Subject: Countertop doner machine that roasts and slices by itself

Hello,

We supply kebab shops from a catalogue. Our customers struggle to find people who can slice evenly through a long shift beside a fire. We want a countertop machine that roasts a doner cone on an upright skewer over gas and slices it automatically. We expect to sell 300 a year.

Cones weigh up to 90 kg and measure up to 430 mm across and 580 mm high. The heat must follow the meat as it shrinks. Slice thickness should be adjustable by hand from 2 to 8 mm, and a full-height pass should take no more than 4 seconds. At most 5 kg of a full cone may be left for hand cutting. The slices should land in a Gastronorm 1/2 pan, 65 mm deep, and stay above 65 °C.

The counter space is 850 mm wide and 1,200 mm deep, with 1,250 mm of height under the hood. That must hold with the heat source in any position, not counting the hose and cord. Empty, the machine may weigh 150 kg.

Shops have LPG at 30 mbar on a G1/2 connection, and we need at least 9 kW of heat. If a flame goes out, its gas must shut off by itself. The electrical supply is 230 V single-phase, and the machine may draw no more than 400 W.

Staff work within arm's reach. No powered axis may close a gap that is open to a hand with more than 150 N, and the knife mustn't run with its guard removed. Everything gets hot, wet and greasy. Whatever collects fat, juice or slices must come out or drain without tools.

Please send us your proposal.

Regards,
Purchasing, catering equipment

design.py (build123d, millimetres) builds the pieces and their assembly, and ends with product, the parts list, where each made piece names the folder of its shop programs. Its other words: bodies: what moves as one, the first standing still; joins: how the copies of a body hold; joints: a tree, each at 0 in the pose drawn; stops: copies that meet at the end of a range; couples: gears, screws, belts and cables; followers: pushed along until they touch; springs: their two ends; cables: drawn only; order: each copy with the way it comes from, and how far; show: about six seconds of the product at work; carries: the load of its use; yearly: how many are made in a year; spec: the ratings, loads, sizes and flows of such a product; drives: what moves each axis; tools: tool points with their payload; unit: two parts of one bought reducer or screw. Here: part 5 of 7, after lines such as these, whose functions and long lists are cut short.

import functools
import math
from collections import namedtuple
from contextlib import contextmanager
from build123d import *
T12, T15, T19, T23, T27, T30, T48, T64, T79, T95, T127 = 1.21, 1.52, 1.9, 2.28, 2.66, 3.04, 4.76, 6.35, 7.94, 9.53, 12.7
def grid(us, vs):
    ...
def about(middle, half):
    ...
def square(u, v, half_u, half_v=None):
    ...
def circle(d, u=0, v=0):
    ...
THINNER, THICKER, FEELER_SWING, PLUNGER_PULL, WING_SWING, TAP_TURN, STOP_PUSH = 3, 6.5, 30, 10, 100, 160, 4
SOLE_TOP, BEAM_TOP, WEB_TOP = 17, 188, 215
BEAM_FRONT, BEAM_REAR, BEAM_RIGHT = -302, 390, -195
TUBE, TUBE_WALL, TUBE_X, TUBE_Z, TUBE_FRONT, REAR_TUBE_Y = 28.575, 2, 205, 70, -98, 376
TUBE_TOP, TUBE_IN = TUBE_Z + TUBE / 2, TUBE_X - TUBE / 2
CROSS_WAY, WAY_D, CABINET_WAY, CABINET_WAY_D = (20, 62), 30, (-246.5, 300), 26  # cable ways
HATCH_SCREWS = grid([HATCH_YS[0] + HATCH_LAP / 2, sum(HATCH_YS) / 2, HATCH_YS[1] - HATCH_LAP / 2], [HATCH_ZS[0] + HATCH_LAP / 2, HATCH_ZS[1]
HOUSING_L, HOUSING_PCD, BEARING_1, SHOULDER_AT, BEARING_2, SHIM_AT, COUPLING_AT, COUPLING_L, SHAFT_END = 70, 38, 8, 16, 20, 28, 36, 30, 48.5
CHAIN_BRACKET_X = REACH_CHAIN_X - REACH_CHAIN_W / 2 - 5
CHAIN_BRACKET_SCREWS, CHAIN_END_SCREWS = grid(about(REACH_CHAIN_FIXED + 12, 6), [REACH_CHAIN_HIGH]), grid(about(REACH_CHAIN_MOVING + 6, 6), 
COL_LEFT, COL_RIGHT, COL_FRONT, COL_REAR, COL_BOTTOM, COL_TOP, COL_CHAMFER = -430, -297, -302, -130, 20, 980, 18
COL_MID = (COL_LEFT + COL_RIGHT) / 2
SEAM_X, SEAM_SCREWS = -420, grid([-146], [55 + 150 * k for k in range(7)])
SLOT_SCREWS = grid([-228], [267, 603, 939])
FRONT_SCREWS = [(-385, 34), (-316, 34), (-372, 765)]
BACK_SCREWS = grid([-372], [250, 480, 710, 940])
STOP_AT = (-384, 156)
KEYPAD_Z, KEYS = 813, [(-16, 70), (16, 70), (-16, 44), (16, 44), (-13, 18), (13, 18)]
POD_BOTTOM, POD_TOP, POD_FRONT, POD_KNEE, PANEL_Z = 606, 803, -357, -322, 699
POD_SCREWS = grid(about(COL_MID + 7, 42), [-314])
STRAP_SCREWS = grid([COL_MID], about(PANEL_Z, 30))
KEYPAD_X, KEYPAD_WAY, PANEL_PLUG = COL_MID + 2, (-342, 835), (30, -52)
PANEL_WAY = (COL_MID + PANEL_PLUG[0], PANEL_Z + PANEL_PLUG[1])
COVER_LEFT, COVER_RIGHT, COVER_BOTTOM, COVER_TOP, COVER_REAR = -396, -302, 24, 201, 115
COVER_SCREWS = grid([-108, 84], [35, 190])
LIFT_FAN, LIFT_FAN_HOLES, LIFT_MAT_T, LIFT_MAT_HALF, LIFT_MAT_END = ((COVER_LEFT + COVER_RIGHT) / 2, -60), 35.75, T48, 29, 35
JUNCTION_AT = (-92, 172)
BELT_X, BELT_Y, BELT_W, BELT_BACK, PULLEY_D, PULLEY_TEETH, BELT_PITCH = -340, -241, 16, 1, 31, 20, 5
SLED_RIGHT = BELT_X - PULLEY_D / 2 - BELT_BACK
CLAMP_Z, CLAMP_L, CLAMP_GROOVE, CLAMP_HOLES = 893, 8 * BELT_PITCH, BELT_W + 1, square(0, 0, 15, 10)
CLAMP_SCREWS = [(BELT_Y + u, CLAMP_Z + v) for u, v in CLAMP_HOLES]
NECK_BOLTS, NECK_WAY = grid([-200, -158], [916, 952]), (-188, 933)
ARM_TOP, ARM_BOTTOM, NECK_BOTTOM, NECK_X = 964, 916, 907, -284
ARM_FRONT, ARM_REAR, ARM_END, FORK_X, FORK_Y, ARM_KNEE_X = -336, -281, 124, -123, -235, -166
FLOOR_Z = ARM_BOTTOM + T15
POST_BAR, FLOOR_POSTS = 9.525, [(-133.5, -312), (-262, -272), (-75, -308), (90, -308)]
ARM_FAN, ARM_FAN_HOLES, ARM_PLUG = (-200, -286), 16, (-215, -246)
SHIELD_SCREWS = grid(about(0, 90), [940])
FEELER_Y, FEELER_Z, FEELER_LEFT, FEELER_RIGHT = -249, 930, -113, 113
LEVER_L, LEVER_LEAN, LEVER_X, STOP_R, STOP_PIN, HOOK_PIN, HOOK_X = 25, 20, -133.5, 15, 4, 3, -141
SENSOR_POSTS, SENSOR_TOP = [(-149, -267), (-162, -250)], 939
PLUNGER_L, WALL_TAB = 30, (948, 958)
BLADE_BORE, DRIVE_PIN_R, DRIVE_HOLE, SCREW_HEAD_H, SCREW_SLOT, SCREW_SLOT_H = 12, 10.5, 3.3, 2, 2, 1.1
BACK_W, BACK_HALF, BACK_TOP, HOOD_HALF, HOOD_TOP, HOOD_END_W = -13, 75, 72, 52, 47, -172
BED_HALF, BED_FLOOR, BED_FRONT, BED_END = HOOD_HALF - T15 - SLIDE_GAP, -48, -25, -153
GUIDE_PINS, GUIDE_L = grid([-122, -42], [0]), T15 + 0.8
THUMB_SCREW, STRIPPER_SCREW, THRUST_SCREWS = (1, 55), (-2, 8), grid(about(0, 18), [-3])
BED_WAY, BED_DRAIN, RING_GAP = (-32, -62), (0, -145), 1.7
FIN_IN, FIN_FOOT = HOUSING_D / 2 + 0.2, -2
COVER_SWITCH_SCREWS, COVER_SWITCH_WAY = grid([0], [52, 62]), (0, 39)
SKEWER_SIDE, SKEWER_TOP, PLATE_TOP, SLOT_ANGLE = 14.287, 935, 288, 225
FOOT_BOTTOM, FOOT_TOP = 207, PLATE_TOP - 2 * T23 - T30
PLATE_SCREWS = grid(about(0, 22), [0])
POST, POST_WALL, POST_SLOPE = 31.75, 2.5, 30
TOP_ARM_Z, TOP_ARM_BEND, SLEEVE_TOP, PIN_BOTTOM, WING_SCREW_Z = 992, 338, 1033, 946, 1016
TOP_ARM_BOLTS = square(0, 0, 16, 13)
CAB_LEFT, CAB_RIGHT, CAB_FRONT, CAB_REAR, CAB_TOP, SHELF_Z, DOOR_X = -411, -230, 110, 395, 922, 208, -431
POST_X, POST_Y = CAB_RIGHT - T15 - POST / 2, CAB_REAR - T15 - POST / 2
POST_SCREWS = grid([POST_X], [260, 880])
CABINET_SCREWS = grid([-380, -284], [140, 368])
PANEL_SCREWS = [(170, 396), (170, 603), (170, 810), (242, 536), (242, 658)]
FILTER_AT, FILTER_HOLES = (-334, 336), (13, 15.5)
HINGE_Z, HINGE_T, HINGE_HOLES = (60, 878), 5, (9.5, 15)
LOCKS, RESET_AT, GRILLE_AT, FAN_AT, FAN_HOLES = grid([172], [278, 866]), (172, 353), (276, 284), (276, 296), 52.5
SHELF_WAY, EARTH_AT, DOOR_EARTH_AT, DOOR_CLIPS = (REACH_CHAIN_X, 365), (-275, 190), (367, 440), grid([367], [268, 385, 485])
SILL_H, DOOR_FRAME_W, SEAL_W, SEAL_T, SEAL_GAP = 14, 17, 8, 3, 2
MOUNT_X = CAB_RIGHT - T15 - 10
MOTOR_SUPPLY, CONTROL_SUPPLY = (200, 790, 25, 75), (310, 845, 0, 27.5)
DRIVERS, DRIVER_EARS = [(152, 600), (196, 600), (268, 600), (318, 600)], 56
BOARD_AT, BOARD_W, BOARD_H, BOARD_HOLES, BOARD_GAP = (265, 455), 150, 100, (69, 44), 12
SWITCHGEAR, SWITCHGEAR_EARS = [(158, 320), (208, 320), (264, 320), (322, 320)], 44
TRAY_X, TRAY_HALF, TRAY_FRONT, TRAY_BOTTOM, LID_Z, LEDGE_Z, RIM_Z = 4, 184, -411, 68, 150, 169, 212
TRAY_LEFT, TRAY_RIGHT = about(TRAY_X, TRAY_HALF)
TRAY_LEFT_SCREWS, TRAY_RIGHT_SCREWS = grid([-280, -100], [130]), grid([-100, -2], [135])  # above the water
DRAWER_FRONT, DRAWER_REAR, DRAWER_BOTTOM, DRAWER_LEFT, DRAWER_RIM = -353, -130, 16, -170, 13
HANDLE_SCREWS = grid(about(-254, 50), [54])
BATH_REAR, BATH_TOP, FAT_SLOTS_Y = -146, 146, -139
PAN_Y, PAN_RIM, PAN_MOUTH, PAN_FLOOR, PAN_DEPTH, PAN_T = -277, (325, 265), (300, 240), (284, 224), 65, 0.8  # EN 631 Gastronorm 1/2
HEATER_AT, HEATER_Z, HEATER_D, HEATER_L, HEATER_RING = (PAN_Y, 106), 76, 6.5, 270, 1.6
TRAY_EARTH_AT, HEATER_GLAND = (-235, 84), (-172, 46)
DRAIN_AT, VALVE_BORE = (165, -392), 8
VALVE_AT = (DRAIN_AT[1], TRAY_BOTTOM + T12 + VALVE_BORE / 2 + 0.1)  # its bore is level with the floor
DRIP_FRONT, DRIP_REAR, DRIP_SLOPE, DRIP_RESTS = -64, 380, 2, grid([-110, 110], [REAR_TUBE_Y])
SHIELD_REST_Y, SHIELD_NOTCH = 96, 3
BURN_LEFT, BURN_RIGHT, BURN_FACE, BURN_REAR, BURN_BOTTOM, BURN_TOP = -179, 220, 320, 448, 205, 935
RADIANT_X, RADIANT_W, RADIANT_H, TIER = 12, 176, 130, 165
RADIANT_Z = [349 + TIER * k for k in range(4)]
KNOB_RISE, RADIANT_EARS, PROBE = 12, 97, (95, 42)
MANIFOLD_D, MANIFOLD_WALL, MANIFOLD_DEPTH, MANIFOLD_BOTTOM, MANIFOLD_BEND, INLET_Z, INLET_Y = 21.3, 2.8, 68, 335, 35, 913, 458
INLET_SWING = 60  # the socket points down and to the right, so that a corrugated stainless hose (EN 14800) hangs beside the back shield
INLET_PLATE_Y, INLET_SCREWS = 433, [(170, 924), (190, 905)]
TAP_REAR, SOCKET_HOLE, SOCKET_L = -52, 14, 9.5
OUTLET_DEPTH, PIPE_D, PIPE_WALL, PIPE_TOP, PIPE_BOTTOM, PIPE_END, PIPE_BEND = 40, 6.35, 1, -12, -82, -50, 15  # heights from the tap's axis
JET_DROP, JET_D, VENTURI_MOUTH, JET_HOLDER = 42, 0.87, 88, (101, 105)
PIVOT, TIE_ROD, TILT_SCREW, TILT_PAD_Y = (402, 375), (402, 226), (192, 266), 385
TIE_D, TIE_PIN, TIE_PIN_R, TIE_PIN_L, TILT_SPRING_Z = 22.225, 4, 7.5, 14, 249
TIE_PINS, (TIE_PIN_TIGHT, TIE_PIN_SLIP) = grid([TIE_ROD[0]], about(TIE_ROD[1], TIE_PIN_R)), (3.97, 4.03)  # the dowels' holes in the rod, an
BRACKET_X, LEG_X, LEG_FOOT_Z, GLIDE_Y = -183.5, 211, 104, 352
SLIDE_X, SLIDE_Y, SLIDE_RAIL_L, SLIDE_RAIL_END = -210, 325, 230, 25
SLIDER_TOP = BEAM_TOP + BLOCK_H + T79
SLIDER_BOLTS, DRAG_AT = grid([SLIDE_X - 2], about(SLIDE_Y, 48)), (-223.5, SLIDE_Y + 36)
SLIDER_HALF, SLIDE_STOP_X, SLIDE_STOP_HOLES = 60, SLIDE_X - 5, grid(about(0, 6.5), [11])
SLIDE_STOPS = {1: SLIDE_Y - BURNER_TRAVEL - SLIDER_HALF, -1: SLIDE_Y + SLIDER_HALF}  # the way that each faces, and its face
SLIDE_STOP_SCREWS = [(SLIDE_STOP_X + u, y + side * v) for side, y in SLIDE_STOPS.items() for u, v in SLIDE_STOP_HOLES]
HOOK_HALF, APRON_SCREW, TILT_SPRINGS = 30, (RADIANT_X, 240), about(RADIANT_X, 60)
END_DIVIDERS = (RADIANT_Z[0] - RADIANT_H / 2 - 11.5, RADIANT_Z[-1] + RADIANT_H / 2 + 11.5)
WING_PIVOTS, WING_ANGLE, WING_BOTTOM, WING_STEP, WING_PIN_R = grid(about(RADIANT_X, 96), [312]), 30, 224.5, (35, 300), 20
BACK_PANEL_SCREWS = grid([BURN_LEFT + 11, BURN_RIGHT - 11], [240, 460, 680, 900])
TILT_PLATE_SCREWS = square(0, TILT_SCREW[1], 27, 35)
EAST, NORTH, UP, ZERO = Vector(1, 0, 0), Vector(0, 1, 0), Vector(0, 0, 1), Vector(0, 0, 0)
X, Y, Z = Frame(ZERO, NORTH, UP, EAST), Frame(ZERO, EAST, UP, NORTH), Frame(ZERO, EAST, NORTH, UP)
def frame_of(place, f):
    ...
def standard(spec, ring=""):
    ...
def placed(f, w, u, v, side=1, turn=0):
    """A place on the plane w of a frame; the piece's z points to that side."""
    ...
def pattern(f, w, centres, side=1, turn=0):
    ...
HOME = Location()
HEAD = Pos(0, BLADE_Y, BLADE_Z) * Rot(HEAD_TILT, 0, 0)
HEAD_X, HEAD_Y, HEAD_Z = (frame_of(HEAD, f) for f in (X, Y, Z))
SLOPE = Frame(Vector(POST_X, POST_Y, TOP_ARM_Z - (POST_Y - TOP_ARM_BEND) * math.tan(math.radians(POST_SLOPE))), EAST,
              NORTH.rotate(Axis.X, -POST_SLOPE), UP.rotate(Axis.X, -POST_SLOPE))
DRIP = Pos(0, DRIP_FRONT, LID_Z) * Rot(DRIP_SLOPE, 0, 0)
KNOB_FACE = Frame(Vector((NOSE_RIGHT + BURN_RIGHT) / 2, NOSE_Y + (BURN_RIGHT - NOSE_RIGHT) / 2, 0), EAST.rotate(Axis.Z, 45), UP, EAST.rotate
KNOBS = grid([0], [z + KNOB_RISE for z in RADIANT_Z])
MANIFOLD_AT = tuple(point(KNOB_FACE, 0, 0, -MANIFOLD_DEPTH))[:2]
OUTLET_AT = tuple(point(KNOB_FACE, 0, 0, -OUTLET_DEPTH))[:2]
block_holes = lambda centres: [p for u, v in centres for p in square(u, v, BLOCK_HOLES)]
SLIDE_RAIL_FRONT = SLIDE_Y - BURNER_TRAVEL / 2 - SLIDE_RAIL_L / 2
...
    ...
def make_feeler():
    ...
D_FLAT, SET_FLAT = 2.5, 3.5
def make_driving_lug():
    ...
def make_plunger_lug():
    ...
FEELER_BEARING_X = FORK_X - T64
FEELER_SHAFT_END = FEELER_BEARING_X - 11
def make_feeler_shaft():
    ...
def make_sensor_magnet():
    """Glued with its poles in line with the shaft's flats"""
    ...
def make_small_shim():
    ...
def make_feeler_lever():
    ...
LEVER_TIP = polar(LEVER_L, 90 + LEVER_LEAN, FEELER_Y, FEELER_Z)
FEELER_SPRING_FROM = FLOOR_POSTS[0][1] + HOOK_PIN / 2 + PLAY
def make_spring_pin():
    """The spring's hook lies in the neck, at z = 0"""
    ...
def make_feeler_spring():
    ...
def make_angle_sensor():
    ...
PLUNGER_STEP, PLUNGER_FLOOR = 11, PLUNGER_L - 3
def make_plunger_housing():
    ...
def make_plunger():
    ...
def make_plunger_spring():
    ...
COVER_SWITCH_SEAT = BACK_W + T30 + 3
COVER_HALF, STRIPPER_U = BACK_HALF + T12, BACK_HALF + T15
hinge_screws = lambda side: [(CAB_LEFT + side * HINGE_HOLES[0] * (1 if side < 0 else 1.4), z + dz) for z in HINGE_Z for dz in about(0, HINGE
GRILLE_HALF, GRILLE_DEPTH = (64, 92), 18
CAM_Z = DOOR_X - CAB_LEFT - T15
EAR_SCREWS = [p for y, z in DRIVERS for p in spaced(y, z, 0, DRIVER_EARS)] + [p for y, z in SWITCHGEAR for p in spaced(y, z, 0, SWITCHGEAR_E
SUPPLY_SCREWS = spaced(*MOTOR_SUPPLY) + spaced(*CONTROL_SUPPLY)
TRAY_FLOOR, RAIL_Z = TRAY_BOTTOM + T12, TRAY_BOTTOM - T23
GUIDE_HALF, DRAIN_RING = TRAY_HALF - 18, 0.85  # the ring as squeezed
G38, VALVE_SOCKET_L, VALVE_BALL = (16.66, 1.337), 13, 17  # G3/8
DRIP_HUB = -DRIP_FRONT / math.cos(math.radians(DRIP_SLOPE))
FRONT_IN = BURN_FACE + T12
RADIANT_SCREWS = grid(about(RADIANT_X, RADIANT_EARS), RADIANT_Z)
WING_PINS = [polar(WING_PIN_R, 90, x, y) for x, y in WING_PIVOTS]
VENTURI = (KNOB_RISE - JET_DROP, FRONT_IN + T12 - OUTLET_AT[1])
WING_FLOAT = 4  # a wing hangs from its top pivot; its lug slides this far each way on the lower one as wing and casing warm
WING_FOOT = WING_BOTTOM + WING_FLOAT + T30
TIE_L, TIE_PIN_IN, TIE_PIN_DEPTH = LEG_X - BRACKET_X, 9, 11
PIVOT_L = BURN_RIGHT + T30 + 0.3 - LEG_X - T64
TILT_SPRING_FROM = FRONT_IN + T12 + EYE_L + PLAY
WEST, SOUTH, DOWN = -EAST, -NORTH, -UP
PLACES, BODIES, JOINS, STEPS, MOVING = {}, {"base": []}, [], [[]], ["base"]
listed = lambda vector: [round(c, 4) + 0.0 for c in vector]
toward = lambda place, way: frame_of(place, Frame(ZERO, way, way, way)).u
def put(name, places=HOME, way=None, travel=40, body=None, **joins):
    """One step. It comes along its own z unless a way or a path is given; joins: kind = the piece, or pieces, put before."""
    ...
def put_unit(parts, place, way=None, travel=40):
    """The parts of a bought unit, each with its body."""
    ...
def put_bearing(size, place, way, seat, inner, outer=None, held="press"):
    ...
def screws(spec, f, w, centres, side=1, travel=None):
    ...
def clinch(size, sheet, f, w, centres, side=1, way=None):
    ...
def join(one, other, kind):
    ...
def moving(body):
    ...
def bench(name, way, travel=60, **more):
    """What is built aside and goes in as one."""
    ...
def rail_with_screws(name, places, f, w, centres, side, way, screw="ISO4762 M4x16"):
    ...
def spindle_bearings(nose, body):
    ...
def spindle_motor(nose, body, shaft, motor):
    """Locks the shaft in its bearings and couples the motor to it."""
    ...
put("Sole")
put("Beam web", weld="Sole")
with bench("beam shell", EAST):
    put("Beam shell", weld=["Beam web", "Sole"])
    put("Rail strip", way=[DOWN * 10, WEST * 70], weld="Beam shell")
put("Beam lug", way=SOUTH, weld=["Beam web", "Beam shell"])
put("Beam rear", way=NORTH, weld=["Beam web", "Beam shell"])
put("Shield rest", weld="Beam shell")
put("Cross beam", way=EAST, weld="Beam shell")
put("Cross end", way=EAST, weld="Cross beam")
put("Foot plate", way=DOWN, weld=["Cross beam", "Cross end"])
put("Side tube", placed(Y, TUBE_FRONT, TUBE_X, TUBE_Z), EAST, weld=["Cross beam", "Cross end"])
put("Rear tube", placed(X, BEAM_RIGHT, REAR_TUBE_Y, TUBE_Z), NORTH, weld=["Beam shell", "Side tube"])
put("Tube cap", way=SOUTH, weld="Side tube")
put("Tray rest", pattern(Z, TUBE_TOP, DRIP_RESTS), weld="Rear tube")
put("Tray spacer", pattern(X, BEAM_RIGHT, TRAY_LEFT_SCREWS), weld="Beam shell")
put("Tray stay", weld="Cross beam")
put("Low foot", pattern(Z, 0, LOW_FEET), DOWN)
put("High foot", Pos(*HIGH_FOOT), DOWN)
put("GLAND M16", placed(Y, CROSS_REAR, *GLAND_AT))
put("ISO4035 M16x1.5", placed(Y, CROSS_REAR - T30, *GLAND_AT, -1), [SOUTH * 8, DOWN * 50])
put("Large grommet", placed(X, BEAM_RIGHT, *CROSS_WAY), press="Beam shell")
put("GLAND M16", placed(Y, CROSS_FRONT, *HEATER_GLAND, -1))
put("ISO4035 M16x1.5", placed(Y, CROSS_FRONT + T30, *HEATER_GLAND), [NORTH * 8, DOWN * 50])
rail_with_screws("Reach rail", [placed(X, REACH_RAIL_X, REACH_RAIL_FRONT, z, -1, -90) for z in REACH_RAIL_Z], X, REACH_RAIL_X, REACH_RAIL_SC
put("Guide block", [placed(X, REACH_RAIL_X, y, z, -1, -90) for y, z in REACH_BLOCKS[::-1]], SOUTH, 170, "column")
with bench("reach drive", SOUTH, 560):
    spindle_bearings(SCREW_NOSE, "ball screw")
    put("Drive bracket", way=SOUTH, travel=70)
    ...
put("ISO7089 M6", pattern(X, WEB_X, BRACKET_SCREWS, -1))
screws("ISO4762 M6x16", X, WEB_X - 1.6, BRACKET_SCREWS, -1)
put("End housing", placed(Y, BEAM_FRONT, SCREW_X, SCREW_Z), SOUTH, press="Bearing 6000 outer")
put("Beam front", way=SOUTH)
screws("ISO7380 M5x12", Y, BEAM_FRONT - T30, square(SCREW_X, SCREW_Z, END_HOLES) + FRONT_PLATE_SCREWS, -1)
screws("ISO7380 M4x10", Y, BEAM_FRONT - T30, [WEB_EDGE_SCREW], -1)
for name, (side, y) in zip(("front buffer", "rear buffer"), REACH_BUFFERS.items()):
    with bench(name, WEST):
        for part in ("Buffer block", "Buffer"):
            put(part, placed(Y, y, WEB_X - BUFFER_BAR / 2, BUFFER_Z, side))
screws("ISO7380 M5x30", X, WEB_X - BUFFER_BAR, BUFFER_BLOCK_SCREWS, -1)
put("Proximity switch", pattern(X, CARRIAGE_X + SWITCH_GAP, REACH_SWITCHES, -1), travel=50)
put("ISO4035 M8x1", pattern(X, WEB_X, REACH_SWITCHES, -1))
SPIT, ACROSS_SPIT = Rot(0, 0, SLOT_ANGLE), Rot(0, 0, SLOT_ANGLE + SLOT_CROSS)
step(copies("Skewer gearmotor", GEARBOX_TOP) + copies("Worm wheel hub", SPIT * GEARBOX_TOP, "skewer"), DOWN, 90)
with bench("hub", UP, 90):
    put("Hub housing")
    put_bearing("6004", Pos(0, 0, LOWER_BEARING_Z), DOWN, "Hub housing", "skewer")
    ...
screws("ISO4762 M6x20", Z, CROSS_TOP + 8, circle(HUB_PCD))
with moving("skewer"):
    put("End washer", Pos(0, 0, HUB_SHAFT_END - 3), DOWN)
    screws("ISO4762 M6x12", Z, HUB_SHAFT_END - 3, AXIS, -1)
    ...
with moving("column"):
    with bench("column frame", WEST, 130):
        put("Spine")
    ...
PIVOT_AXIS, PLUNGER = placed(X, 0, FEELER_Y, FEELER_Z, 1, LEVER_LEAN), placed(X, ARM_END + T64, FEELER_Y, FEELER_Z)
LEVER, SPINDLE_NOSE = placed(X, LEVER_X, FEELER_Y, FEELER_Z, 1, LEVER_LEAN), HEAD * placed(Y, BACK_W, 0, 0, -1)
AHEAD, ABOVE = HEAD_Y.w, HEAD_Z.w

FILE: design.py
with moving("arm"):
    put("Belt clamp", placed(X, SLED_RIGHT, BELT_Y, CLAMP_Z), [EAST * 4, SOUTH * 34, EAST * 80])
    screws("ISO4762 M5x16", X, SLED_RIGHT + T79, CLAMP_SCREWS)
    put("Arm spacer", way=EAST, travel=130)
    with bench("arm", EAST, 80):
        put("Arm")
        clinch("M5", "Arm", Y, ARM_FRONT + T23, SHIELD_SCREWS, way=[NORTH * 8, DOWN * 40])
        put("Neck", way=WEST, weld="Arm")
        put("Arm wall", way=DOWN, travel=60, weld="Arm")
        put("Fork cheek", way=DOWN, travel=60, weld="Arm")
        put("Fork end", way=EAST, weld=["Arm", "Arm wall"])
        put("Floor post", pattern(Z, FLOOR_Z, FLOOR_POSTS), DOWN, 60, weld="Arm")
        put("Sensor post", pattern(Z, SENSOR_TOP, SENSOR_POSTS), DOWN, 60, weld="Arm")
        put("Bed", HEAD, travel=60, weld=["Arm", "Arm wall"])
        put("Bed end", HEAD, -AHEAD, weld="Bed")
        put("Bed front", HEAD, AHEAD, weld="Bed")
        put("Long grommet", placed(X, NECK_X, *NECK_WAY), press="Neck")
        put("Small grommet", placed(ROOT_WALL, 0, *ARM_WAY, -1), press="Arm")
        put("Sealing grommet", placed(HEAD_Z, BED_FLOOR + T30, *BED_WAY), press="Bed")
        put("ISO2338 4x14", placed(X, FORK_X, *FEELER_REST, -1), EAST, press="Fork cheek")
        put("Spring pin", placed(X, HOOK_X, FLOOR_POSTS[0][1], LEVER_TIP[1]), [WEST * 15, DOWN * 60], press="Floor post-1")
        put_bearing("688", PIVOT_AXIS * Pos(0, 0, FEELER_BEARING_X), EAST, "Fork cheek", "feeler", held="glue")  # retaining compound
        with moving("feeler"):
            with bench("feeler shaft", EAST):
                put("Feeler shaft", PIVOT_AXIS, press="Bearing 688 inner")
                put("Sensor magnet", PIVOT_AXIS * Pos(0, 0, FEELER_SHAFT_END), WEST, glue="Feeler shaft")
            put("Small shim", PIVOT_AXIS * Pos(0, 0, FEELER_BEARING_X - 1), [WEST * 12, DOWN * 40])
            with bench("feeler lever", [WEST * 11, DOWN * 60]):
                put("Feeler lever", LEVER)
                put("Spring pin", placed(X, HOOK_X, *LEVER_TIP), WEST, press="Feeler lever")
            put("ISO4026 M3x6", LEVER * placed(Y, -SET_FLAT - 6, 0, 0, -1))
        put("Feeler spring", placed(Y, FEELER_SPRING_FROM, HOOK_X, LEVER_TIP[1]), DOWN, 60)
        put("Angle sensor", way=DOWN)
        screws("ISO4762 M3x20", Z, SENSOR_TOP - 16, SENSOR_POSTS, -1)
        with bench("arm floor", DOWN):
            put("Arm floor")
            put("Arm fan", placed(Z, FLOOR_Z, *ARM_FAN))
            put("Arm filter", placed(Z, ARM_BOTTOM, *ARM_FAN, -1))
            screws("ISO7380 M3x20", Z, ARM_BOTTOM - 4, square(*ARM_FAN, ARM_FAN_HOLES), -1)
            put("ISO4032 M3", pattern(Z, FLOOR_Z + 10, square(*ARM_FAN, ARM_FAN_HOLES)))
            put("Junction", placed(Z, FLOOR_Z, *ARM_PLUG))
            screws("ISO7380 M3x8", Z, ARM_BOTTOM, ear_screws(ARM_PLUG), -1)
            put("ISO4032 M3", pattern(Z, FLOOR_Z + 3, ear_screws(ARM_PLUG)))
        screws("ISO7380 M4x8", Z, ARM_BOTTOM, FLOOR_POSTS, -1)
        with moving("feeler"), bench("feeler", [EAST * 7, (NORTH + DOWN) * 50]):
            put("Feeler", Pos(0, FEELER_Y, FEELER_Z))
            put("Driving lug", Pos(FEELER_LEFT - T64, FEELER_Y, FEELER_Z), WEST, weld="Feeler")
            put("Plunger lug", Pos(FEELER_RIGHT, FEELER_Y, FEELER_Z), EAST, weld="Feeler")
        with bench("plunger", EAST):
            put("Plunger housing", PLUNGER)
            put("Plunger spring", PLUNGER * Pos(0, 0, PLUNGER_STEP - PLUNGER_PULL), WEST)
            put("Plunger", PLUNGER, WEST, 60, "plunger")
            put("Ball knob", PLUNGER * Pos(0, 0, PLUNGER_L), body="plunger")
        with moving("head"):
            with bench("cutting unit", ABOVE, 90):
                put("Back plate", HEAD)
                put("Housing fin", [HEAD * Pos(u, 0, 0) for u in about(0, FIN_IN + T15 / 2)], -AHEAD, weld="Back plate")
                put("Hood", HEAD, -AHEAD, weld="Back plate")
                put("Hood end", HEAD, -AHEAD, weld="Hood")
                for side in (-1, 1):
                    clinch("M5", "Back plate", HEAD_X, side * (BACK_HALF - T30), [THUMB_SCREW], -side)
                with bench("spindle", [AHEAD * -14, ABOVE * -90]):
                    spindle_bearings(SPINDLE_NOSE, "blade")
                    put("Spindle seal", SPINDLE_NOSE, AHEAD, press="Bearing housing")
                    put("Spindle", SPINDLE_NOSE, AHEAD, 70, "blade")
                    put("ISO2338 3x6", SPINDLE_NOSE * Pos(DRIVE_PIN_R, 0, BACK_W + 0.5), AHEAD, body="blade", press="Spindle")
                    spindle_motor(SPINDLE_NOSE, "blade", "Spindle", "Blade motor")
                screws("ISO7380 M4x10", HEAD_Y, BACK_W + T30, circle(HOUSING_PCD))
                put("Cover switch", HEAD, AHEAD)
                screws("ISO7380 M3x6", HEAD_Y, COVER_SWITCH_SEAT, COVER_SWITCH_SCREWS)
            for side in (-1, 1):
                with moving("arm"):
                    put("Guide bush", pattern(HEAD_X, side * BED_HALF, GUIDE_PINS, side))
                    screws("ISO7380 M4x6", HEAD_X, side * (BED_HALF + GUIDE_L), GUIDE_PINS, side)
            put("ORING 8x2", placed(HEAD_Y, HOOD_END_W - T30 - RING_GAP / 2, 0, 0, -1))
            put("Thickness screw", placed(HEAD_Y, HOOD_END_W - T30, 0, 0, -1), body="thickness screw")
            put("Thrust plate", HEAD, -ABOVE, 70)
            screws("ISO7380 M3x6", HEAD_Y, HOOD_END_W - T30, THRUST_SCREWS, -1)
            put("Blade", SPINDLE_NOSE * Pos(0, 0, BACK_W), AHEAD, body="blade")
            put("Blade screw", placed(HEAD_Y, 0, 0, 0), body="blade")
            put("Stripper spacer", placed(HEAD_X, BACK_HALF, *STRIPPER_SCREW))
            put("Stripper", HEAD, EAST)
            screws("ISO7380 M4x6", HEAD_X, STRIPPER_U + T15, [STRIPPER_SCREW])
            with bench("blade cover", AHEAD):
                put("Blade cover", HEAD)
                put("Cover apron", HEAD, AHEAD, weld="Blade cover")
                put("Cover magnet", HEAD, -ABOVE, weld="Blade cover")
            for side in (-1, 1):
                put("Cover screw", placed(HEAD_X, side * COVER_HALF, *THUMB_SCREW, side), travel=20)
    put("ISO7089 M6", pattern(X, NECK_X, NECK_BOLTS), travel=10)
    screws("ISO4762 M6x85", X, NECK_X + 1.6, NECK_BOLTS)
    put("Splash shield", way=SOUTH, travel=240)
    put("Cover screw", pattern(Y, ARM_FRONT - T12, SHIELD_SCREWS, -1), travel=20)

# ---- Column skin
with moving("column"):
    with bench("column back", NORTH, 280):
        put("Column back")
        clinch("M4", "Column back", X, SEAM_X + T15, SEAM_SCREWS)
        with bench("low cover", NORTH):
            put("Low cover", weld="Column back")
            clinch("M4", "Low cover", X, COVER_LEFT + T12 + T19, COVER_SCREWS)
        put("Filter frame", placed(Z, COVER_BOTTOM + T19, *LIFT_FAN), [UP * 20, WEST * 100])
        put("Lift fan", placed(Z, COVER_BOTTOM + T19 + LIFT_MAT_T, *LIFT_FAN), [UP * 20, WEST * 100])
        screws("ISO7380 M4x40", Z, COVER_BOTTOM, square(*LIFT_FAN, LIFT_FAN_HOLES), -1)
        put("ISO4032 M4", pattern(Z, COVER_BOTTOM + T19 + LIFT_MAT_T + 25, square(*LIFT_FAN, LIFT_FAN_HOLES)), [UP * 10, WEST * 100])
        put("Junction", placed(X, COVER_RIGHT - T19, *JUNCTION_AT, -1), travel=110)
        screws("ISO7380 M3x8", X, COVER_RIGHT, ear_screws(JUNCTION_AT))
        put("ISO4032 M3", pattern(X, COVER_RIGHT - T19 - 3, ear_screws(JUNCTION_AT), -1), travel=110)
        put_unit({"Reach chain": "base", "Reach chain end": None}, HOME, NORTH, 60)
        screws("ISO7380 M4x12", X, COVER_RIGHT, CHAIN_END_SCREWS)
    screws("ISO7380 M4x8", Y, COL_REAR, BACK_SCREWS)
    with bench("column cover", SOUTH, 200):
        put("Column cover")
        with bench("slot strip", NORTH):
            put("Slot strip")
            clinch("M4", "Slot strip", X, COL_RIGHT - T12 - T19, SLOT_SCREWS, -1)
        screws("ISO7380 M4x6", X, COL_RIGHT, SLOT_SCREWS)
        with bench("pod bracket", SOUTH):
            put("Pod bracket", weld="Column cover")
            for side, z in ((1, POD_BOTTOM), (-1, POD_TOP)):
                clinch("M4", "Pod bracket", Z, z + side * (T12 + T19), POD_SCREWS, side)
        put("Small grommet", placed(Y, COL_FRONT, *PANEL_WAY, -1), press="Column cover")
        put("Keypad", placed(Y, COL_FRONT, KEYPAD_X, KEYPAD_Z, -1), glue="Column cover")
        STOP = placed(Y, COL_FRONT, *STOP_AT, -1)
        put_unit({"Stop collar": None, "Stop mushroom": "stop button"}, STOP)
        put("Stop contacts", STOP, NORTH, 180)
    screws("ISO7380 M4x6", Y, COL_FRONT, FRONT_SCREWS, -1)
    screws("ISO7380 M4x6", X, SEAM_X - T12, SEAM_SCREWS, -1)
    with bench("pod", SOUTH):
        put("Pod")
        put("Pod cheek", Pos(COL_LEFT, 0, 0), WEST, weld="Pod")
        put("Pod cheek", Pos(COL_RIGHT, 0, 0), EAST, weld="Pod")
        put("Panel strap", way=NORTH, travel=80)
        put_unit(dict.fromkeys(("Touch panel", "Screen")), placed(Y, POD_FRONT, COL_MID, PANEL_Z, -1), travel=60)
        join("Screen", "Touch panel", "glue")
        screws("ISO7380 M4x8", Y, PANEL_BACK + T15, STRAP_SCREWS)
    screws("ISO7380 M4x6", Z, POD_BOTTOM, POD_SCREWS, -1)
    screws("ISO7380 M4x6", Z, POD_TOP, POD_SCREWS)
    put("Lift filter", placed(Z, COVER_BOTTOM + T19, *LIFT_FAN), WEST, 100)
    put("Low cover plate", way=WEST)
    screws("ISO7380 M4x6", X, COVER_LEFT, COVER_SCREWS, -1)

# ---- Cabinet
with bench("cabinet", NORTH, 300):
    put("Cabinet")
    put("Cabinet floor", way=DOWN, weld="Cabinet")
    put("Cabinet shelf", way=UP, travel=730, weld="Cabinet")
    put("Cabinet top", weld="Cabinet")
    put("Vent baffle", way=[SOUTH * 25, WEST * 160], weld="Cabinet")
    put("Chain bracket", way=[SOUTH * 25, WEST * 70], weld="Cabinet")
    for z, plate in ((SOLE_TOP + T15, "Cabinet floor"), (CAB_TOP - T15 - SILL_H, "Cabinet top")):
        put("Cabinet sill", Pos(0, 0, z), WEST, weld=["Cabinet", plate])
    clinch("M4", "Cabinet", Y, CAB_REAR - T15, hinge_screws(1), -1)
    put("Large grommet", placed(Z, SHELF_Z + T15, *SHELF_WAY), [UP * 10, SOUTH * 40, WEST * 120], press="Cabinet shelf")
    put("Earth stud", placed(Z, SHELF_Z + T15, *EARTH_AT), [UP * 10, WEST * 160], weld="Cabinet shelf")
put("ISO7380 M5x8", pattern(Z, SOLE_TOP + T15, CABINET_SCREWS), [UP * 30, WEST * 160])
screws("ISO7380 M4x12", X, CHAIN_BRACKET_X - T48, CHAIN_BRACKET_SCREWS, -1)
put("Middle grommet", placed(Z, BEAM_TOP, *CABINET_WAY), [UP * 8, WEST * 200], press="Beam shell")
put("Beam hatch", way=EAST)

screws("ISO7380 M4x6", X, BEAM_RIGHT + T15, HATCH_SCREWS)
with bench("post", UP, 760):
    put("Post", placed(Z, BEAM_TOP, POST_X, POST_Y, 1, 90))
    for at, way in zip(POST_SCREWS, (DOWN, UP)):
        put("Post nut", placed(Y, POST_Y + POST / 2 - POST_WALL, *at, -1), way, 120, weld="Post")
    put("Post cap", placed(SLOPE, 0, 0, 0), weld="Post")
screws("ISO7380 M5x10", Y, CAB_REAR, POST_SCREWS)  # the gap round the post, in the cabinet's top, is then filled with silicone
BOARD_X = MOUNT_X + T19 - BOARD_GAP
with bench("electrics", WEST, 200):
    put("Mounting plate")
    put("STANDOFF M4x10", pattern(X, MOUNT_X, PANEL_SCREWS), WEST, press="Mounting plate")
    put("STANDOFF M3x12", pattern(X, MOUNT_X + T19, square(*BOARD_AT, *BOARD_HOLES), -1), EAST, press="Mounting plate")
    clinch("M4", "Mounting plate", X, MOUNT_X + T19, EAR_SCREWS)
    on_plate = lambda at: placed(X, MOUNT_X, *at[:2], -1, 180)
    put("Motor supply", on_plate(MOTOR_SUPPLY))
    put("Control supply", on_plate(CONTROL_SUPPLY))
    screws("ISO7380 M4x6", X, MOUNT_X + T19, SUPPLY_SCREWS)
    for name, at in zip(("Stepper driver", "Lift driver", "Stepper driver", "Blade driver", "Breaker", "Contactor", "Heater relay", "Terminal strip"), DRIVERS + SWITCHGEAR):
        put(name, on_plate(at))
    screws("ISO7380 M4x8", X, MOUNT_X - 2.5, EAR_SCREWS, -1)
    put("Main board", placed(X, BOARD_X, *BOARD_AT, -1, 180))
    screws("ISO7380 M3x6", X, BOARD_X - 1.6, square(*BOARD_AT, *BOARD_HOLES), -1)
screws("ISO7380 M4x8", X, CAB_RIGHT, PANEL_SCREWS)
put("Mains filter", placed(Y, CAB_FRONT + T15, *FILTER_AT), [WEST * 5, NORTH * 20, WEST * 120])
screws("ISO7380 M4x8", Y, CAB_FRONT, square(*FILTER_AT, *FILTER_HOLES), -1)
with moving("door"), bench("door", [NORTH * 9, WEST * 60]):
    put("Door")
    clinch("M4", "Door", Y, CAB_REAR - T12, hinge_screws(-1), -1)
    put("Earth stud", placed(X, DOOR_X + T12, *DOOR_EARTH_AT), weld="Door")
    put("Door frame", way=EAST, weld="Door")
    GRILLE_ENDS = about(GRILLE_AT[1], GRILLE_HALF[1])
    for side, z in zip((1, -1), GRILLE_ENDS):
        put("Grille bracket", placed(Z, z + side * T12, DOOR_X, GRILLE_AT[0], side), WEST, weld="Door")
        clinch("M4", "Grille bracket", Z, z + side * (T12 + T19), [(DOOR_X - 9.5, GRILLE_AT[0])], side)
    put("Cable clip", pattern(X, DOOR_X + T12, DOOR_CLIPS), glue="Door")
    put("Door seal", way=EAST, glue="Door frame")
    put("Cabinet fan", placed(X, DOOR_X + T12, *FAN_AT))
    screws("ISO7380 M4x35", X, DOOR_X, square(*FAN_AT, FAN_HOLES), -1)
    put("ISO4032 M4", pattern(X, DOOR_X + T12 + 25, square(*FAN_AT, FAN_HOLES)))
    put("Filter mat", way=WEST)
    put("Grille", way=WEST)
    for side, z in zip((-1, 1), GRILLE_ENDS):
        screws("ISO7380 M4x6", Z, z, [(DOOR_X - 9.5, GRILLE_AT[0])], side)
    put("Reset button", placed(X, DOOR_X, *RESET_AT, -1), travel=50)
    put("Panel nut", placed(X, DOOR_X + T12, *RESET_AT), travel=50)
    for lock, at in zip(("lower lock", "upper lock"), LOCKS):
        place = placed(X, DOOR_X, *at, -1, 180)
        put_unit({"Lock barrel": None, "Lock plug": lock}, place)
        put("Panel nut", placed(X, DOOR_X + T12, *at))
        put("Lock cam", place, EAST, body=lock)
        put("ISO7380 M5x10", placed(X, DOOR_X - CAM_Z + 3, *at), body=lock)
for z in HINGE_Z:
    put_unit({"Fixed leaf": None, "Door leaf": "door"}, Pos(CAB_LEFT, CAB_REAR + HINGE_T, z), NORTH)
screws("ISO7380 M4x8", Y, CAB_REAR + HINGE_T - 2.5, hinge_screws(1))
with moving("door"):
    screws("ISO7380 M4x8", Y, CAB_REAR + HINGE_T - 2.5, hinge_screws(-1))

# ---- Burner
rail_with_screws("Burner rail", Pos(SLIDE_X, SLIDE_RAIL_FRONT, BEAM_TOP), Z, BEAM_TOP, SLIDE_RAIL_SCREWS, 1, UP, "ISO4762 M4x20")
put("Guide block", Pos(SLIDE_X, SLIDE_Y, BEAM_TOP), NORTH, 110, "cradle")
put("Slide stop", [placed(Z, BEAM_TOP, SLIDE_STOP_X, y, 1, 90 - 90 * side) for side, y in SLIDE_STOPS.items()])
screws("ISO7380 M5x6", Z, BEAM_TOP + T30, SLIDE_STOP_SCREWS)
RADIANTS = [placed(Y, FRONT_IN + T12, RADIANT_X, z, -1) for z in RADIANT_Z]
INLET = Pos(MANIFOLD_AT[0], INLET_Y, INLET_Z) * Rot(0, -INLET_SWING, 0)
INJECTOR_X = OUTLET_AT[0] - 2 * PIPE_BEND
TAPS = [f"tap {k + 1}" for k in range(len(KNOBS))]
with moving("cradle"):
    put("Burner slider")
    screws("ISO10642 M4x12", Z, SLIDER_TOP, block_holes([(SLIDE_X, SLIDE_Y)]))
    put("Drag plunger", Pos(*DRAG_AT, BEAM_TOP), travel=50)
    with moving("burner"), bench("burner", [UP * 12, NORTH * 220]):
        put("Burner floor")
        put("Burner left", weld="Burner floor")
        put("Burner right", weld="Burner floor")
        put("Burner front", weld=["Burner left", "Burner right", "Burner floor"])
        put("Burner top", weld=["Burner left", "Burner right", "Burner front"])
        put("Divider", [Pos(RADIANT_X, FRONT_IN, z + TIER / 2) for z in RADIANT_Z[:-1]], SOUTH, weld="Burner front")
        put("End divider", [Pos(RADIANT_X, FRONT_IN, z) for z in END_DIVIDERS], SOUTH, weld="Burner front")
        clinch("M5", "Burner front", Y, FRONT_IN + T12, [APRON_SCREW])
        put("Inlet stay", way=[WEST * 25, NORTH * 40], weld=["Burner right", "Burner top"])
        put("Cover hook", [Pos(x, FRONT_IN, 0) for x in about(RADIANT_X, HOOK_HALF)], SOUTH, weld="Burner front")
        put("Wing bracket", pattern(Z, WING_BOTTOM, WING_PIVOTS), SOUTH, weld="Burner front")
        put("Pivot boss", placed(X, BURN_LEFT, *PIVOT, -1), weld="Burner left")
        put("Pivot boss", placed(X, BURN_RIGHT, *PIVOT), weld="Burner right")
        put("ISO2338 4x8", pattern(Z, BURN_TOP - T23, WING_PINS), weld="Burner top")
        put("Spring eye", [Pos(x, FRONT_IN + T12, TILT_SPRING_Z) for x in TILT_SPRINGS], NORTH, 140, weld="Burner front")
        with bench("tilt nut", [NORTH * 20, WEST * 20, NORTH * 130]):
            put("Tilt plate")
            put("Tilt nut", placed(Y, TILT_PAD_Y - 66, *TILT_SCREW), weld="Tilt plate")
        screws("ISO7380 M4x6", KNOB_FACE, 0, TILT_PLATE_SCREWS)
        for k, place in enumerate(RADIANTS):
            with bench(f"radiant {k + 1}", NORTH, 140):
                put_unit(dict.fromkeys(("Radiant box", "Radiant plaque", "Radiant guard")), place)
                put("Thermocouple", place * Pos(*PROBE))
                put("ISO4035 M8x1", place * placed(X, JET_HOLDER[1], *VENTURI))
                put("Injector", placed(X, INJECTOR_X, OUTLET_AT[1], KNOBS[k][1] - JET_DROP, -1), EAST)
            join("Radiant plaque", "Radiant box", "glue")  # bedded in fire cement by its maker
            join("Radiant guard", "Radiant box", "weld")
        screws("ISO7380 M4x6", Y, FRONT_IN, RADIANT_SCREWS, -1)
        with bench("gas line", [KNOB_FACE.w * -23, NORTH * 140]):
            put("Manifold", Pos(*MANIFOLD_AT))
            put("Manifold plug", Pos(*MANIFOLD_AT, MANIFOLD_BOTTOM), DOWN, weld="Manifold")
            put("Inlet plate", way=NORTH, weld="Manifold")
            put("Inlet elbow", INLET, NORTH, weld="Manifold")
            put("Tap socket", pattern(KNOB_FACE, TAP_REAR - SOCKET_L, KNOBS), weld="Manifold")
            for tap, (u, z) in zip(TAPS, KNOBS):
                put_unit({"Tap body": None, "Tap plug": tap}, placed(KNOB_FACE, 0, u, z))
        put("Tap nut", pattern(KNOB_FACE, 0, KNOBS))
        screws("ISO7380 M5x16", Y, INLET_PLATE_Y + T79, INLET_SCREWS)
        for k, tap in enumerate(TAPS):
            # At each end of the pipe a nut closes an olive; both are drawn as one with their fitting
            put("Gas pipe", Pos(*OUTLET_AT, KNOBS[k][1]), [DOWN * 46, WEST * 45, NORTH * 130], crimp=[f"Tap body-{k + 1}", f"Injector-{k + 1}"])
            put("Gas knob", placed(KNOB_FACE, 0, *KNOBS[k]), body=tap, press=f"Tap plug-{k + 1}")  # pushed on, and held by its spring clip
        for name, (x, y), flip in zip(("left wing", "right wing"), WING_PIVOTS, (180, 0)):
            at = lambda z: Pos(x, y, z) * Rot(0, flip, 0) * Rot(0, 0, -WING_ANGLE)
            with moving(name), bench(name, [UP * 7, SOUTH * 80]):
                put(name.capitalize(), Pos(x, y, 0) * Rot(0, 0, WING_ANGLE if flip else -WING_ANGLE))
                put("Wing quadrant", at(BURN_TOP + T30 / 2), UP, weld=name.capitalize())
                put("Wing lug", at(WING_FOOT if flip else WING_FOOT - T30), DOWN, weld=name.capitalize())
        put("DIN137 M5", pattern(Z, BURN_TOP + T30, WING_PIVOTS), travel=10)
        for screw, z, under in (("ISO7380 M5x12", BURN_TOP + T30 + 0.6, BURN_TOP - T23), ("ISO4762 M5x20", WING_FOOT + WING_FLOAT, WING_BOTTOM - T30)):
            screws(screw, Z, z, WING_PIVOTS)
            put("ISO4032 M5", pattern(Z, under, WING_PIVOTS, -1), travel=12)
        with moving("cradle"):
            with bench("leg", DOWN, 210):
                put("Burner leg")
                put("Leg foot", way=DOWN, weld="Burner leg")
                put("Tilt pad", way=WEST, weld="Burner leg")
                put("Leg glide", Pos(TUBE_X - 1, GLIDE_Y, TUBE_TOP), DOWN)
                screws("ISO7380 M6x16", Z, LEG_FOOT_Z + T64, [(TUBE_X - 1, GLIDE_Y)])
            with bench("tie rod", WEST, 420):
                put("Tie rod", placed(X, BRACKET_X, *TIE_ROD))
                for x, side in ((BRACKET_X + TIE_PIN_IN, -1), (LEG_X - TIE_PIN_IN, 1)):
                    put(f"ISO2338 {TIE_PIN}x{TIE_PIN_L}", pattern(X, x, TIE_PINS, side), press="Tie rod")
            put("Burner bracket", way=WEST)
            screws("ISO4762 M6x16", X, BRACKET_X - T48, [TIE_ROD], -1)
            screws("ISO4762 M6x16", X, LEG_X + T64, [TIE_ROD])
            for x, behind in ((BRACKET_X, BRACKET_X - T48), (LEG_X + T64, LEG_X)):
                put("Pivot bush", placed(X, x, *PIVOT), [EAST * 40, NORTH * 80])
                put("ISO7380 M8x16", placed(X, x + PIVOT_L, *PIVOT), [EAST * 40, NORTH * 80])
                put("ISO4035 M8", placed(X, behind, *PIVOT, -1), [WEST * 12, NORTH * 80])
            put("Spring post", pattern(Z, TIE_ROD[1] + TIE_D / 2, grid(TILT_SPRINGS, [TIE_ROD[0]])), [UP * 12, NORTH * 80])
            put("Tilt spring", pattern(Y, TILT_SPRING_FROM, grid(TILT_SPRINGS, [TILT_SPRING_Z])), [WEST * 25, NORTH * 130])
        put("Tilt knob", placed(Y, TILT_PAD_Y - 85, *TILT_SCREW, -1), travel=100, body="tilt knob")
        with bench("burner back", NORTH):
            put("Burner back")
            put("Back shield", way=NORTH, weld="Burner back")
        screws("TAPPING 4.2x9.5", Y, BURN_REAR, BACK_PANEL_SCREWS)
    put("ISO7089 M8", pattern(Z, SLIDER_TOP + T48, SLIDER_BOLTS))
    screws("ISO4762 M8x16", Z, SLIDER_TOP + T48 + 1.6, SLIDER_BOLTS)

# ---- Tray
# For washing, the drip tray is tipped up at the front until it clears the hub, and drawn out over the rim.
with bench("drip tray", [SOUTH.rotate(Axis.X, -14) * 480], turn={"at": [0, DRIP_REAR + 6, 185], "axis": listed(WEST), "angle": 12}):
    put("Drip tray", DRIP, rests=["Tray rest-1", "Tray rest-2"])
    put("Drip collar", DRIP * Pos(0, DRIP_HUB, T12), weld="Drip tray")
with moving("burner"):
    put("Apron", way=[DOWN * 6, SOUTH * 40, UP * 12, SOUTH * 90])
    put("Cover screw", placed(Y, FRONT_IN - T12, *APRON_SCREW, -1), travel=30)
put("Oil shield", way=[UP * (SHIELD_NOTCH + 0.5), SOUTH * 500], rests=["Beam front", "Shield rest"])
with bench("tray", SOUTH, 340):
    put("Tray front")
    put("Tray left", way=WEST, weld="Tray front")
    put("Tray right", way=EAST, weld="Tray front")
    put("Tray lip", way=NORTH, weld="Tray left")
    put("Bath top", travel=160, weld=["Tray front", "Tray left", "Tray right"])
    put("Tray rear", way=NORTH, travel=160, weld=["Tray front", "Tray left", "Tray right"])
    clinch("M5", "Tray right", X, TRAY_RIGHT - T12, TRAY_RIGHT_SCREWS, -1)
    for side, rim in ((-1, DRAWER_FRONT - DRAWER_RIM), (1, DRAWER_REAR + DRAWER_RIM)):
        put("Drawer guide", placed(Z, RAIL_Z + T23 / 2, TRAY_X, rim, side), DOWN, weld="Tray front")
        put("Drawer keeper", Pos(TRAY_X, rim + side * 2.5, RAIL_Z), DOWN, weld="Drawer guide")
    put("Drain socket", Pos(*DRAIN_AT, TRAY_BOTTOM - 8), DOWN, weld="Tray front")
    put("Valve socket", placed(X, TRAY_RIGHT, *VALVE_AT), weld="Tray right")
    put("Earth stud", placed(X, TRAY_LEFT, *TRAY_EARTH_AT, -1), weld="Tray left")
    put("Drain ring", placed(Z, TRAY_BOTTOM - 8, *DRAIN_AT, -1))
    put("Drain plug", placed(Z, TRAY_BOTTOM - 8 - DRAIN_RING, *DRAIN_AT, -1))
    HEATER = placed(X, TRAY_LEFT + T12, *HEATER_AT)
    with bench("heater", [EAST * 50, UP * 160]):
        put("Bath heater", HEATER)
        put("Heater ring", HEATER, WEST)
    put("Panel nut", placed(X, TRAY_LEFT, *HEATER_AT, -1))
    VALVE = placed(X, TRAY_RIGHT + VALVE_SOCKET_L, *VALVE_AT)
    put_unit({"Valve body": None, "Valve lever": "drain valve"}, VALVE)
join("Drip tray", "Tray rear", "rests")
screws("ISO7380 M5x10", X, TRAY_RIGHT + T48, TRAY_RIGHT_SCREWS)
put("ISO7380 M6x12", pattern(X, TRAY_LEFT + T12, TRAY_LEFT_SCREWS), [EAST * 130, UP * 200])
put("Meat pan", Pos(TRAY_X, PAN_Y, BATH_TOP), travel=150, rests="Bath top")
put("Strainer", Pos(TRAY_X, PAN_Y, BATH_TOP + 2 * PAN_T - PAN_DEPTH), travel=170, rests="Meat pan")
with moving("drawer"), bench("drawer", EAST, 420):
    put("Drawer")
    put("Drawer front", way=EAST, weld="Drawer")
    put("Drawer end", way=WEST, weld="Drawer")
    put("Drawer handle", placed(X, TRAY_RIGHT + T15, sum(y for y, _ in HANDLE_SCREWS) / 2, HANDLE_SCREWS[0][1]))
    screws("ISO7380 M6x10", X, TRAY_RIGHT, HANDLE_SCREWS, -1)
put("Left lid", Pos(TRAY_X - TRAY_HALF / 2, 0, 0), [UP * 5, EAST * 14, UP * 150], rests=["Tray front", "Tray rear"])
put("Lid", Pos(TRAY_X + TRAY_HALF / 2, 0, 0), travel=150, rests=["Tray front", "Tray rear"])

# ---- Skewer
with bench("top arm", UP):
    put("Top arm")
    put("Top sleeve", travel=60, weld="Top arm")
screws("ISO4017 M6x16", SLOPE, T79, TOP_ARM_BOLTS)
with moving("skewer"), bench("skewer", [UP * 20, EAST * 300]):
    put("Skewer foot", SPIT)
    put("Skewer", SPIT, weld="Skewer foot")
    put("Skewer tip", Pos(0, 0, SKEWER_TOP), weld="Skewer")
    put("Small plate", SPIT * Pos(0, 0, FOOT_TOP), travel=700)
    screws("ISO10642 M4x10", frame_of(SPIT, Z), FOOT_TOP + T30, PLATE_SCREWS)
    put("Middle plate", ACROSS_SPIT * Pos(0, 0, FOOT_TOP + T30), toward(ACROSS_SPIT, WEST), 270, "middle plate")
    put("Large plate", SPIT * Pos(0, 0, PLATE_TOP - T23), toward(SPIT, WEST), 400, "large plate")
for ball in ("Ball 8-1", "Ball 10-1", "Ball 10-2"):
    join("Skewer foot", ball, "rests")
with moving("top pin"), bench("top pin", UP, 100):
    put("Top pin")
    put("Tip bush", Pos(0, 0, PIN_BOTTOM), DOWN, press="Top pin")
put("Wing screw", placed(X, 7.96 + 20, 0, WING_SCREW_Z, 1, 90), body="wing screw")
PLUG_AT = (120, 150, 18)
put("Mains plug", placed(X, *PLUG_AT, -1))


if __name__ == "__main__":
    assembly = Compound(children=[
        *[at * make_sole() for at in PLACES["Sole"]],  # Sole
        *[at * make_beam_web() for at in PLACES["Beam web"]],  # Beam web
        *[at * make_beam_shell() for at in PLACES["Beam shell"]],  # Beam shell
        *[at * make_rail_strip() for at in PLACES["Rail strip"]],  # Rail strip
        *[at * make_beam_lug() for at in PLACES["Beam lug"]],  # Beam lug
        *[at * make_beam_rear() for at in PLACES["Beam rear"]],  # Beam rear
        *[at * make_shield_rest() for at in PLACES["Shield rest"]],  # Shield rest
        *[at * make_cross_beam() for at in PLACES["Cross beam"]],  # Cross beam
        *[at * make_cross_end() for at in PLACES["Cross end"]],  # Cross end
        *[at * make_foot_plate() for at in PLACES["Foot plate"]],  # Foot plate
        *[at * make_side_tube() for at in PLACES["Side tube"]],  # Side tube
        *[at * make_rear_tube() for at in PLACES["Rear tube"]],  # Rear tube
        *[at * make_tube_cap() for at in PLACES["Tube cap"]],  # Tube cap
        *[at * make_tray_rest() for at in PLACES["Tray rest"]],  # Tray rest
        *[at * make_tray_spacer() for at in PLACES["Tray spacer"]],  # Tray spacer
        *[at * make_tray_stay() for at in PLACES["Tray stay"]],  # Tray stay
        *[at * make_low_foot() for at in PLACES["Low foot"]],  # Low foot
        *[at * make_high_foot() for at in PLACES["High foot"]],  # High foot
        *[at * standard("GLAND M16") for at in PLACES["Gland M16"]],  # Gland M16
        *[at * standard("ISO4035 M16x1.5") for at in PLACES["Thin nut M16x1.5"]],  # Thin nut M16x1.5
        *[at * make_large_grommet() for at in PLACES["Large grommet"]],  # Large grommet
        *[at * make_reach_rail() for at in PLACES["Reach rail"]],  # Reach rail
        *[at * standard("ISO4762 M4x16") for at in PLACES["Cap screw M4x16"]],  # Cap screw M4x16
        *[at * make_guide_block() for at in PLACES["Guide block"]],  # Guide block
        *[at * make_bearing_housing() for at in PLACES["Bearing housing"]],  # Bearing housing
        *[at * standard("BEARING 6001", "outer") for at in PLACES["Bearing 6001 outer"]],  # Bearing 6001 outer
        *[at * standard("BEARING 6001", "inner") for at in PLACES["Bearing 6001 inner"]],  # Bearing 6001 inner
        *[at * make_bearing_spacer() for at in PLACES["Bearing spacer"]],  # Bearing spacer
        *[at * make_drive_bracket() for at in PLACES["Drive bracket"]],  # Drive bracket
        *[at * standard("ISO4762 M4x12") for at in PLACES["Cap screw M4x12"]],  # Cap screw M4x12
        *[at * make_ball_screw() for at in PLACES["Ball screw"]],  # Ball screw
        *[at * make_ball_nut() for at in PLACES["Ball nut"]],  # Ball nut
        *[at * make_shim_ring() for at in PLACES["Shim ring"]],  # Shim ring
        *[at * make_shaft_nut() for at in PLACES["Shaft nut"]],  # Shaft nut
        *[at * make_coupling() for at in PLACES["Coupling"]],  # Coupling
        *[at * make_reach_motor() for at in PLACES["Reach motor"]],  # Reach motor
        *[at * make_reach_motor_shaft() for at in PLACES["Reach motor shaft"]],  # Reach motor shaft
        *[at * standard("ISO4026 M4x8") for at in PLACES["Set screw M4x8"]],  # Set screw M4x8
        *[at * make_nut_carrier() for at in PLACES["Nut carrier"]],  # Nut carrier
        *[at * standard("ISO4762 M5x20") for at in PLACES["Cap screw M5x20"]],  # Cap screw M5x20
        *[at * standard("BEARING 6000", "outer") for at in PLACES["Bearing 6000 outer"]],  # Bearing 6000 outer
        *[at * standard("BEARING 6000", "inner") for at in PLACES["Bearing 6000 inner"]],  # Bearing 6000 inner
        *[at * standard("ISO7089 M6") for at in PLACES["Washer M6"]],  # Washer M6
        *[at * standard("ISO4762 M6x16") for at in PLACES["Cap screw M6x16"]],  # Cap screw M6x16
        *[at * make_end_housing() for at in PLACES["End housing"]],  # End housing
        *[at * make_beam_front() for at in PLACES["Beam front"]],  # Beam front
        *[at * standard("ISO7380 M5x12") for at in PLACES["Button screw M5x12"]],  # Button screw M5x12
        *[at * standard("ISO7380 M4x10") for at in PLACES["Button screw M4x10"]],  # Button screw M4x10
        *[at * make_buffer_block() for at in PLACES["Buffer block"]],  # Buffer block
        *[at * make_buffer() for at in PLACES["Buffer"]],  # Buffer
        *[at * standard("ISO7380 M5x30") for at in PLACES["Button screw M5x30"]],  # Button screw M5x30
        *[at * make_proximity_switch() for at in PLACES["Proximity switch"]],  # Proximity switch
        *[at * standard("ISO4035 M8x1") for at in PLACES["Thin nut M8x1"]],  # Thin nut M8x1
        *[at * make_skewer_gearmotor() for at in PLACES["Skewer gearmotor"]],  # Skewer gearmotor
        *[at * make_worm_wheel_hub() for at in PLACES["Worm wheel hub"]],  # Worm wheel hub
        *[at * make_hub_housing() for at in PLACES["Hub housing"]],  # Hub housing
        *[at * standard("BEARING 6004", "outer") for at in PLACES["Bearing 6004 outer"]],  # Bearing 6004 outer
        *[at * standard("BEARING 6004", "inner") for at in PLACES["Bearing 6004 inner"]],  # Bearing 6004 inner
        *[at * make_taper_cup() for at in PLACES["Taper cup"]],  # Taper cup
        *[at * make_taper_cone() for at in PLACES["Taper cone"]],  # Taper cone
        *[at * make_hub_shaft() for at in PLACES["Hub shaft"]],  # Hub shaft
        *[at * make_hub_seal() for at in PLACES["Hub seal"]],  # Hub seal
        *[at * make_key() for at in PLACES["Key"]],  # Key

        *[at * standard("ISO4762 M6x20") for at in PLACES["Cap screw M6x20"]],  # Cap screw M6x20
        *[at * make_end_washer() for at in PLACES["End washer"]],  # End washer
        *[at * standard("ISO4762 M6x12") for at in PLACES["Cap screw M6x12"]],  # Cap screw M6x12
        *[at * make_hub_cap() for at in PLACES["Hub cap"]],  # Hub cap
        *[at * standard("ISO4026 M5x12") for at in PLACES["Set screw M5x12"]],  # Set screw M5x12
        *[at * standard("BALL 10") for at in PLACES["Ball 10"]],  # Ball 10
        *[at * standard("BALL 8") for at in PLACES["Ball 8"]],  # Ball 8
        *[at * make_spine() for at in PLACES["Spine"]],  # Spine
        *[at * make_motor_plate() for at in PLACES["Motor plate"]],  # Motor plate
        *[at * make_column_foot() for at in PLACES["Column foot"]],  # Column foot
        *[at * make_buffer_shelf() for at in PLACES["Buffer shelf"]],  # Buffer shelf
        *[at * make_spine_head() for at in PLACES["Spine head"]],  # Spine head
        *[at * make_long_grommet() for at in PLACES["Long grommet"]],  # Long grommet
        *[at * make_lift_rail() for at in PLACES["Lift rail"]],  # Lift rail
        *[at * make_cable_grip() for at in PLACES["Cable grip"]],  # Cable grip
        *[at * standard("ISO7380 M4x20") for at in PLACES["Button screw M4x20"]],  # Button screw M4x20
        *[at * make_chain_trough() for at in PLACES["Chain trough"]],  # Chain trough
        *[at * standard("ISO7380 M3x6") for at in PLACES["Button screw M3x6"]],  # Button screw M3x6
        *[at * make_lift_chain() for at in PLACES["Lift chain"]],  # Lift chain
        *[at * make_lift_chain_end() for at in PLACES["Lift chain end"]],  # Lift chain end
        *[at * standard("ISO7380 M3x8") for at in PLACES["Button screw M3x8"]],  # Button screw M3x8
        *[at * make_lift_carriage() for at in PLACES["Lift carriage"]],  # Lift carriage
        *[at * make_lift_gearmotor() for at in PLACES["Lift gearmotor"]],  # Lift gearmotor
        *[at * make_lift_output_shaft() for at in PLACES["Lift output shaft"]],  # Lift output shaft
        *[at * make_drive_pulley() for at in PLACES["Drive pulley"]],  # Drive pulley
        *[at * standard("ISO4026 M4x6") for at in PLACES["Set screw M4x6"]],  # Set screw M4x6
        *[at * standard("ISO4762 M5x12") for at in PLACES["Cap screw M5x12"]],  # Cap screw M5x12
        *[at * make_idler() for at in PLACES["Idler"]],  # Idler
        *[at * standard("BEARING 688", "outer") for at in PLACES["Bearing 688 outer"]],  # Bearing 688 outer
        *[at * standard("BEARING 688", "inner") for at in PLACES["Bearing 688 inner"]],  # Bearing 688 inner
        *[at * standard("ISO2338 8x60") for at in PLACES["Dowel 8x60"]],  # Dowel 8x60
        *[at * make_idler_spacer() for at in PLACES["Idler spacer"]],  # Idler spacer
        *[at * make_tension_block() for at in PLACES["Tension block"]],  # Tension block
        *[at * make_nip_guard() for at in PLACES["Nip guard"]],  # Nip guard
        *[at * make_lift_belt() for at in PLACES["Lift belt"]],  # Lift belt
        *[at * standard("ISO4032 M6") for at in PLACES["Nut M6"]],  # Nut M6
        *[at * make_column_cap() for at in PLACES["Column cap"]],  # Column cap
        *[at * standard("ISO7380 M4x6") for at in PLACES["Button screw M4x6"]],  # Button screw M4x6
        *[at * standard("ISO4017 M6x30") for at in PLACES["Hexagon bolt M6x30"]],  # Hexagon bolt M6x30
        *[at * make_belt_clamp() for at in PLACES["Belt clamp"]],  # Belt clamp
        *[at * standard("ISO4762 M5x16") for at in PLACES["Cap screw M5x16"]],  # Cap screw M5x16
        *[at * make_arm_spacer() for at in PLACES["Arm spacer"]],  # Arm spacer
        *[at * make_arm() for at in PLACES["Arm"]],  # Arm
        *[at * standard("CLINCH M4") for at in PLACES["Clinch nut M4"]],  # Clinch nut M4
        *[at * make_neck() for at in PLACES["Neck"]],  # Neck
        *[at * make_arm_wall() for at in PLACES["Arm wall"]],  # Arm wall
        *[at * make_fork_cheek() for at in PLACES["Fork cheek"]],  # Fork cheek
        *[at * make_fork_end() for at in PLACES["Fork end"]],  # Fork end
        *[at * make_floor_post() for at in PLACES["Floor post"]],  # Floor post
        *[at * make_sensor_post() for at in PLACES["Sensor post"]],  # Sensor post
        *[at * make_bed() for at in PLACES["Bed"]],  # Bed
        *[at * make_bed_end() for at in PLACES["Bed end"]],  # Bed end
        *[at * make_bed_front() for at in PLACES["Bed front"]],  # Bed front
        *[at * make_small_grommet() for at in PLACES["Small grommet"]],  # Small grommet
        *[at * make_sealing_grommet() for at in PLACES["Sealing grommet"]],  # Sealing grommet
        *[at * standard("ISO2338 4x14") for at in PLACES["Dowel 4x14"]],  # Dowel 4x14
        *[at * make_spring_pin() for at in PLACES["Spring pin"]],  # Spring pin
        *[at * make_feeler_shaft() for at in PLACES["Feeler shaft"]],  # Feeler shaft
        *[at * make_sensor_magnet() for at in PLACES["Sensor magnet"]],  # Sensor magnet
        *[at * make_small_shim() for at in PLACES["Small shim"]],  # Small shim
        *[at * make_feeler_lever() for at in PLACES["Feeler lever"]],  # Feeler lever
        *[at * standard("ISO4026 M3x6") for at in PLACES["Set screw M3x6"]],  # Set screw M3x6
        *[at * make_feeler_spring() for at in PLACES["Feeler spring"]],  # Feeler spring
        *[at * make_angle_sensor() for at in PLACES["Angle sensor"]],  # Angle sensor
        *[at * standard("ISO4762 M3x20") for at in PLACES["Cap screw M3x20"]],  # Cap screw M3x20
        *[at * make_arm_floor() for at in PLACES["Arm floor"]],  # Arm floor
        *[at * make_arm_fan() for at in PLACES["Arm fan"]],  # Arm fan
        *[at * make_arm_filter() for at in PLACES["Arm filter"]],  # Arm filter
        *[at * standard("ISO7380 M3x20") for at in PLACES["Button screw M3x20"]],  # Button screw M3x20
        *[at * standard("ISO4032 M3") for at in PLACES["Nut M3"]],  # Nut M3
        *[at * make_junction() for at in PLACES["Junction"]],  # Junction
        *[at * standard("ISO7380 M4x8") for at in PLACES["Button screw M4x8"]],  # Button screw M4x8
        *[at * make_feeler() for at in PLACES["Feeler"]],  # Feeler
        *[at * make_driving_lug() for at in PLACES["Driving lug"]],  # Driving lug
        *[at * make_plunger_lug() for at in PLACES["Plunger lug"]],  # Plunger lug
        *[at * make_plunger_housing() for at in PLACES["Plunger housing"]],  # Plunger housing
        *[at * make_plunger_spring() for at in PLACES["Plunger spring"]],  # Plunger spring
        *[at * make_plunger() for at in PLACES["Plunger"]],  # Plunger
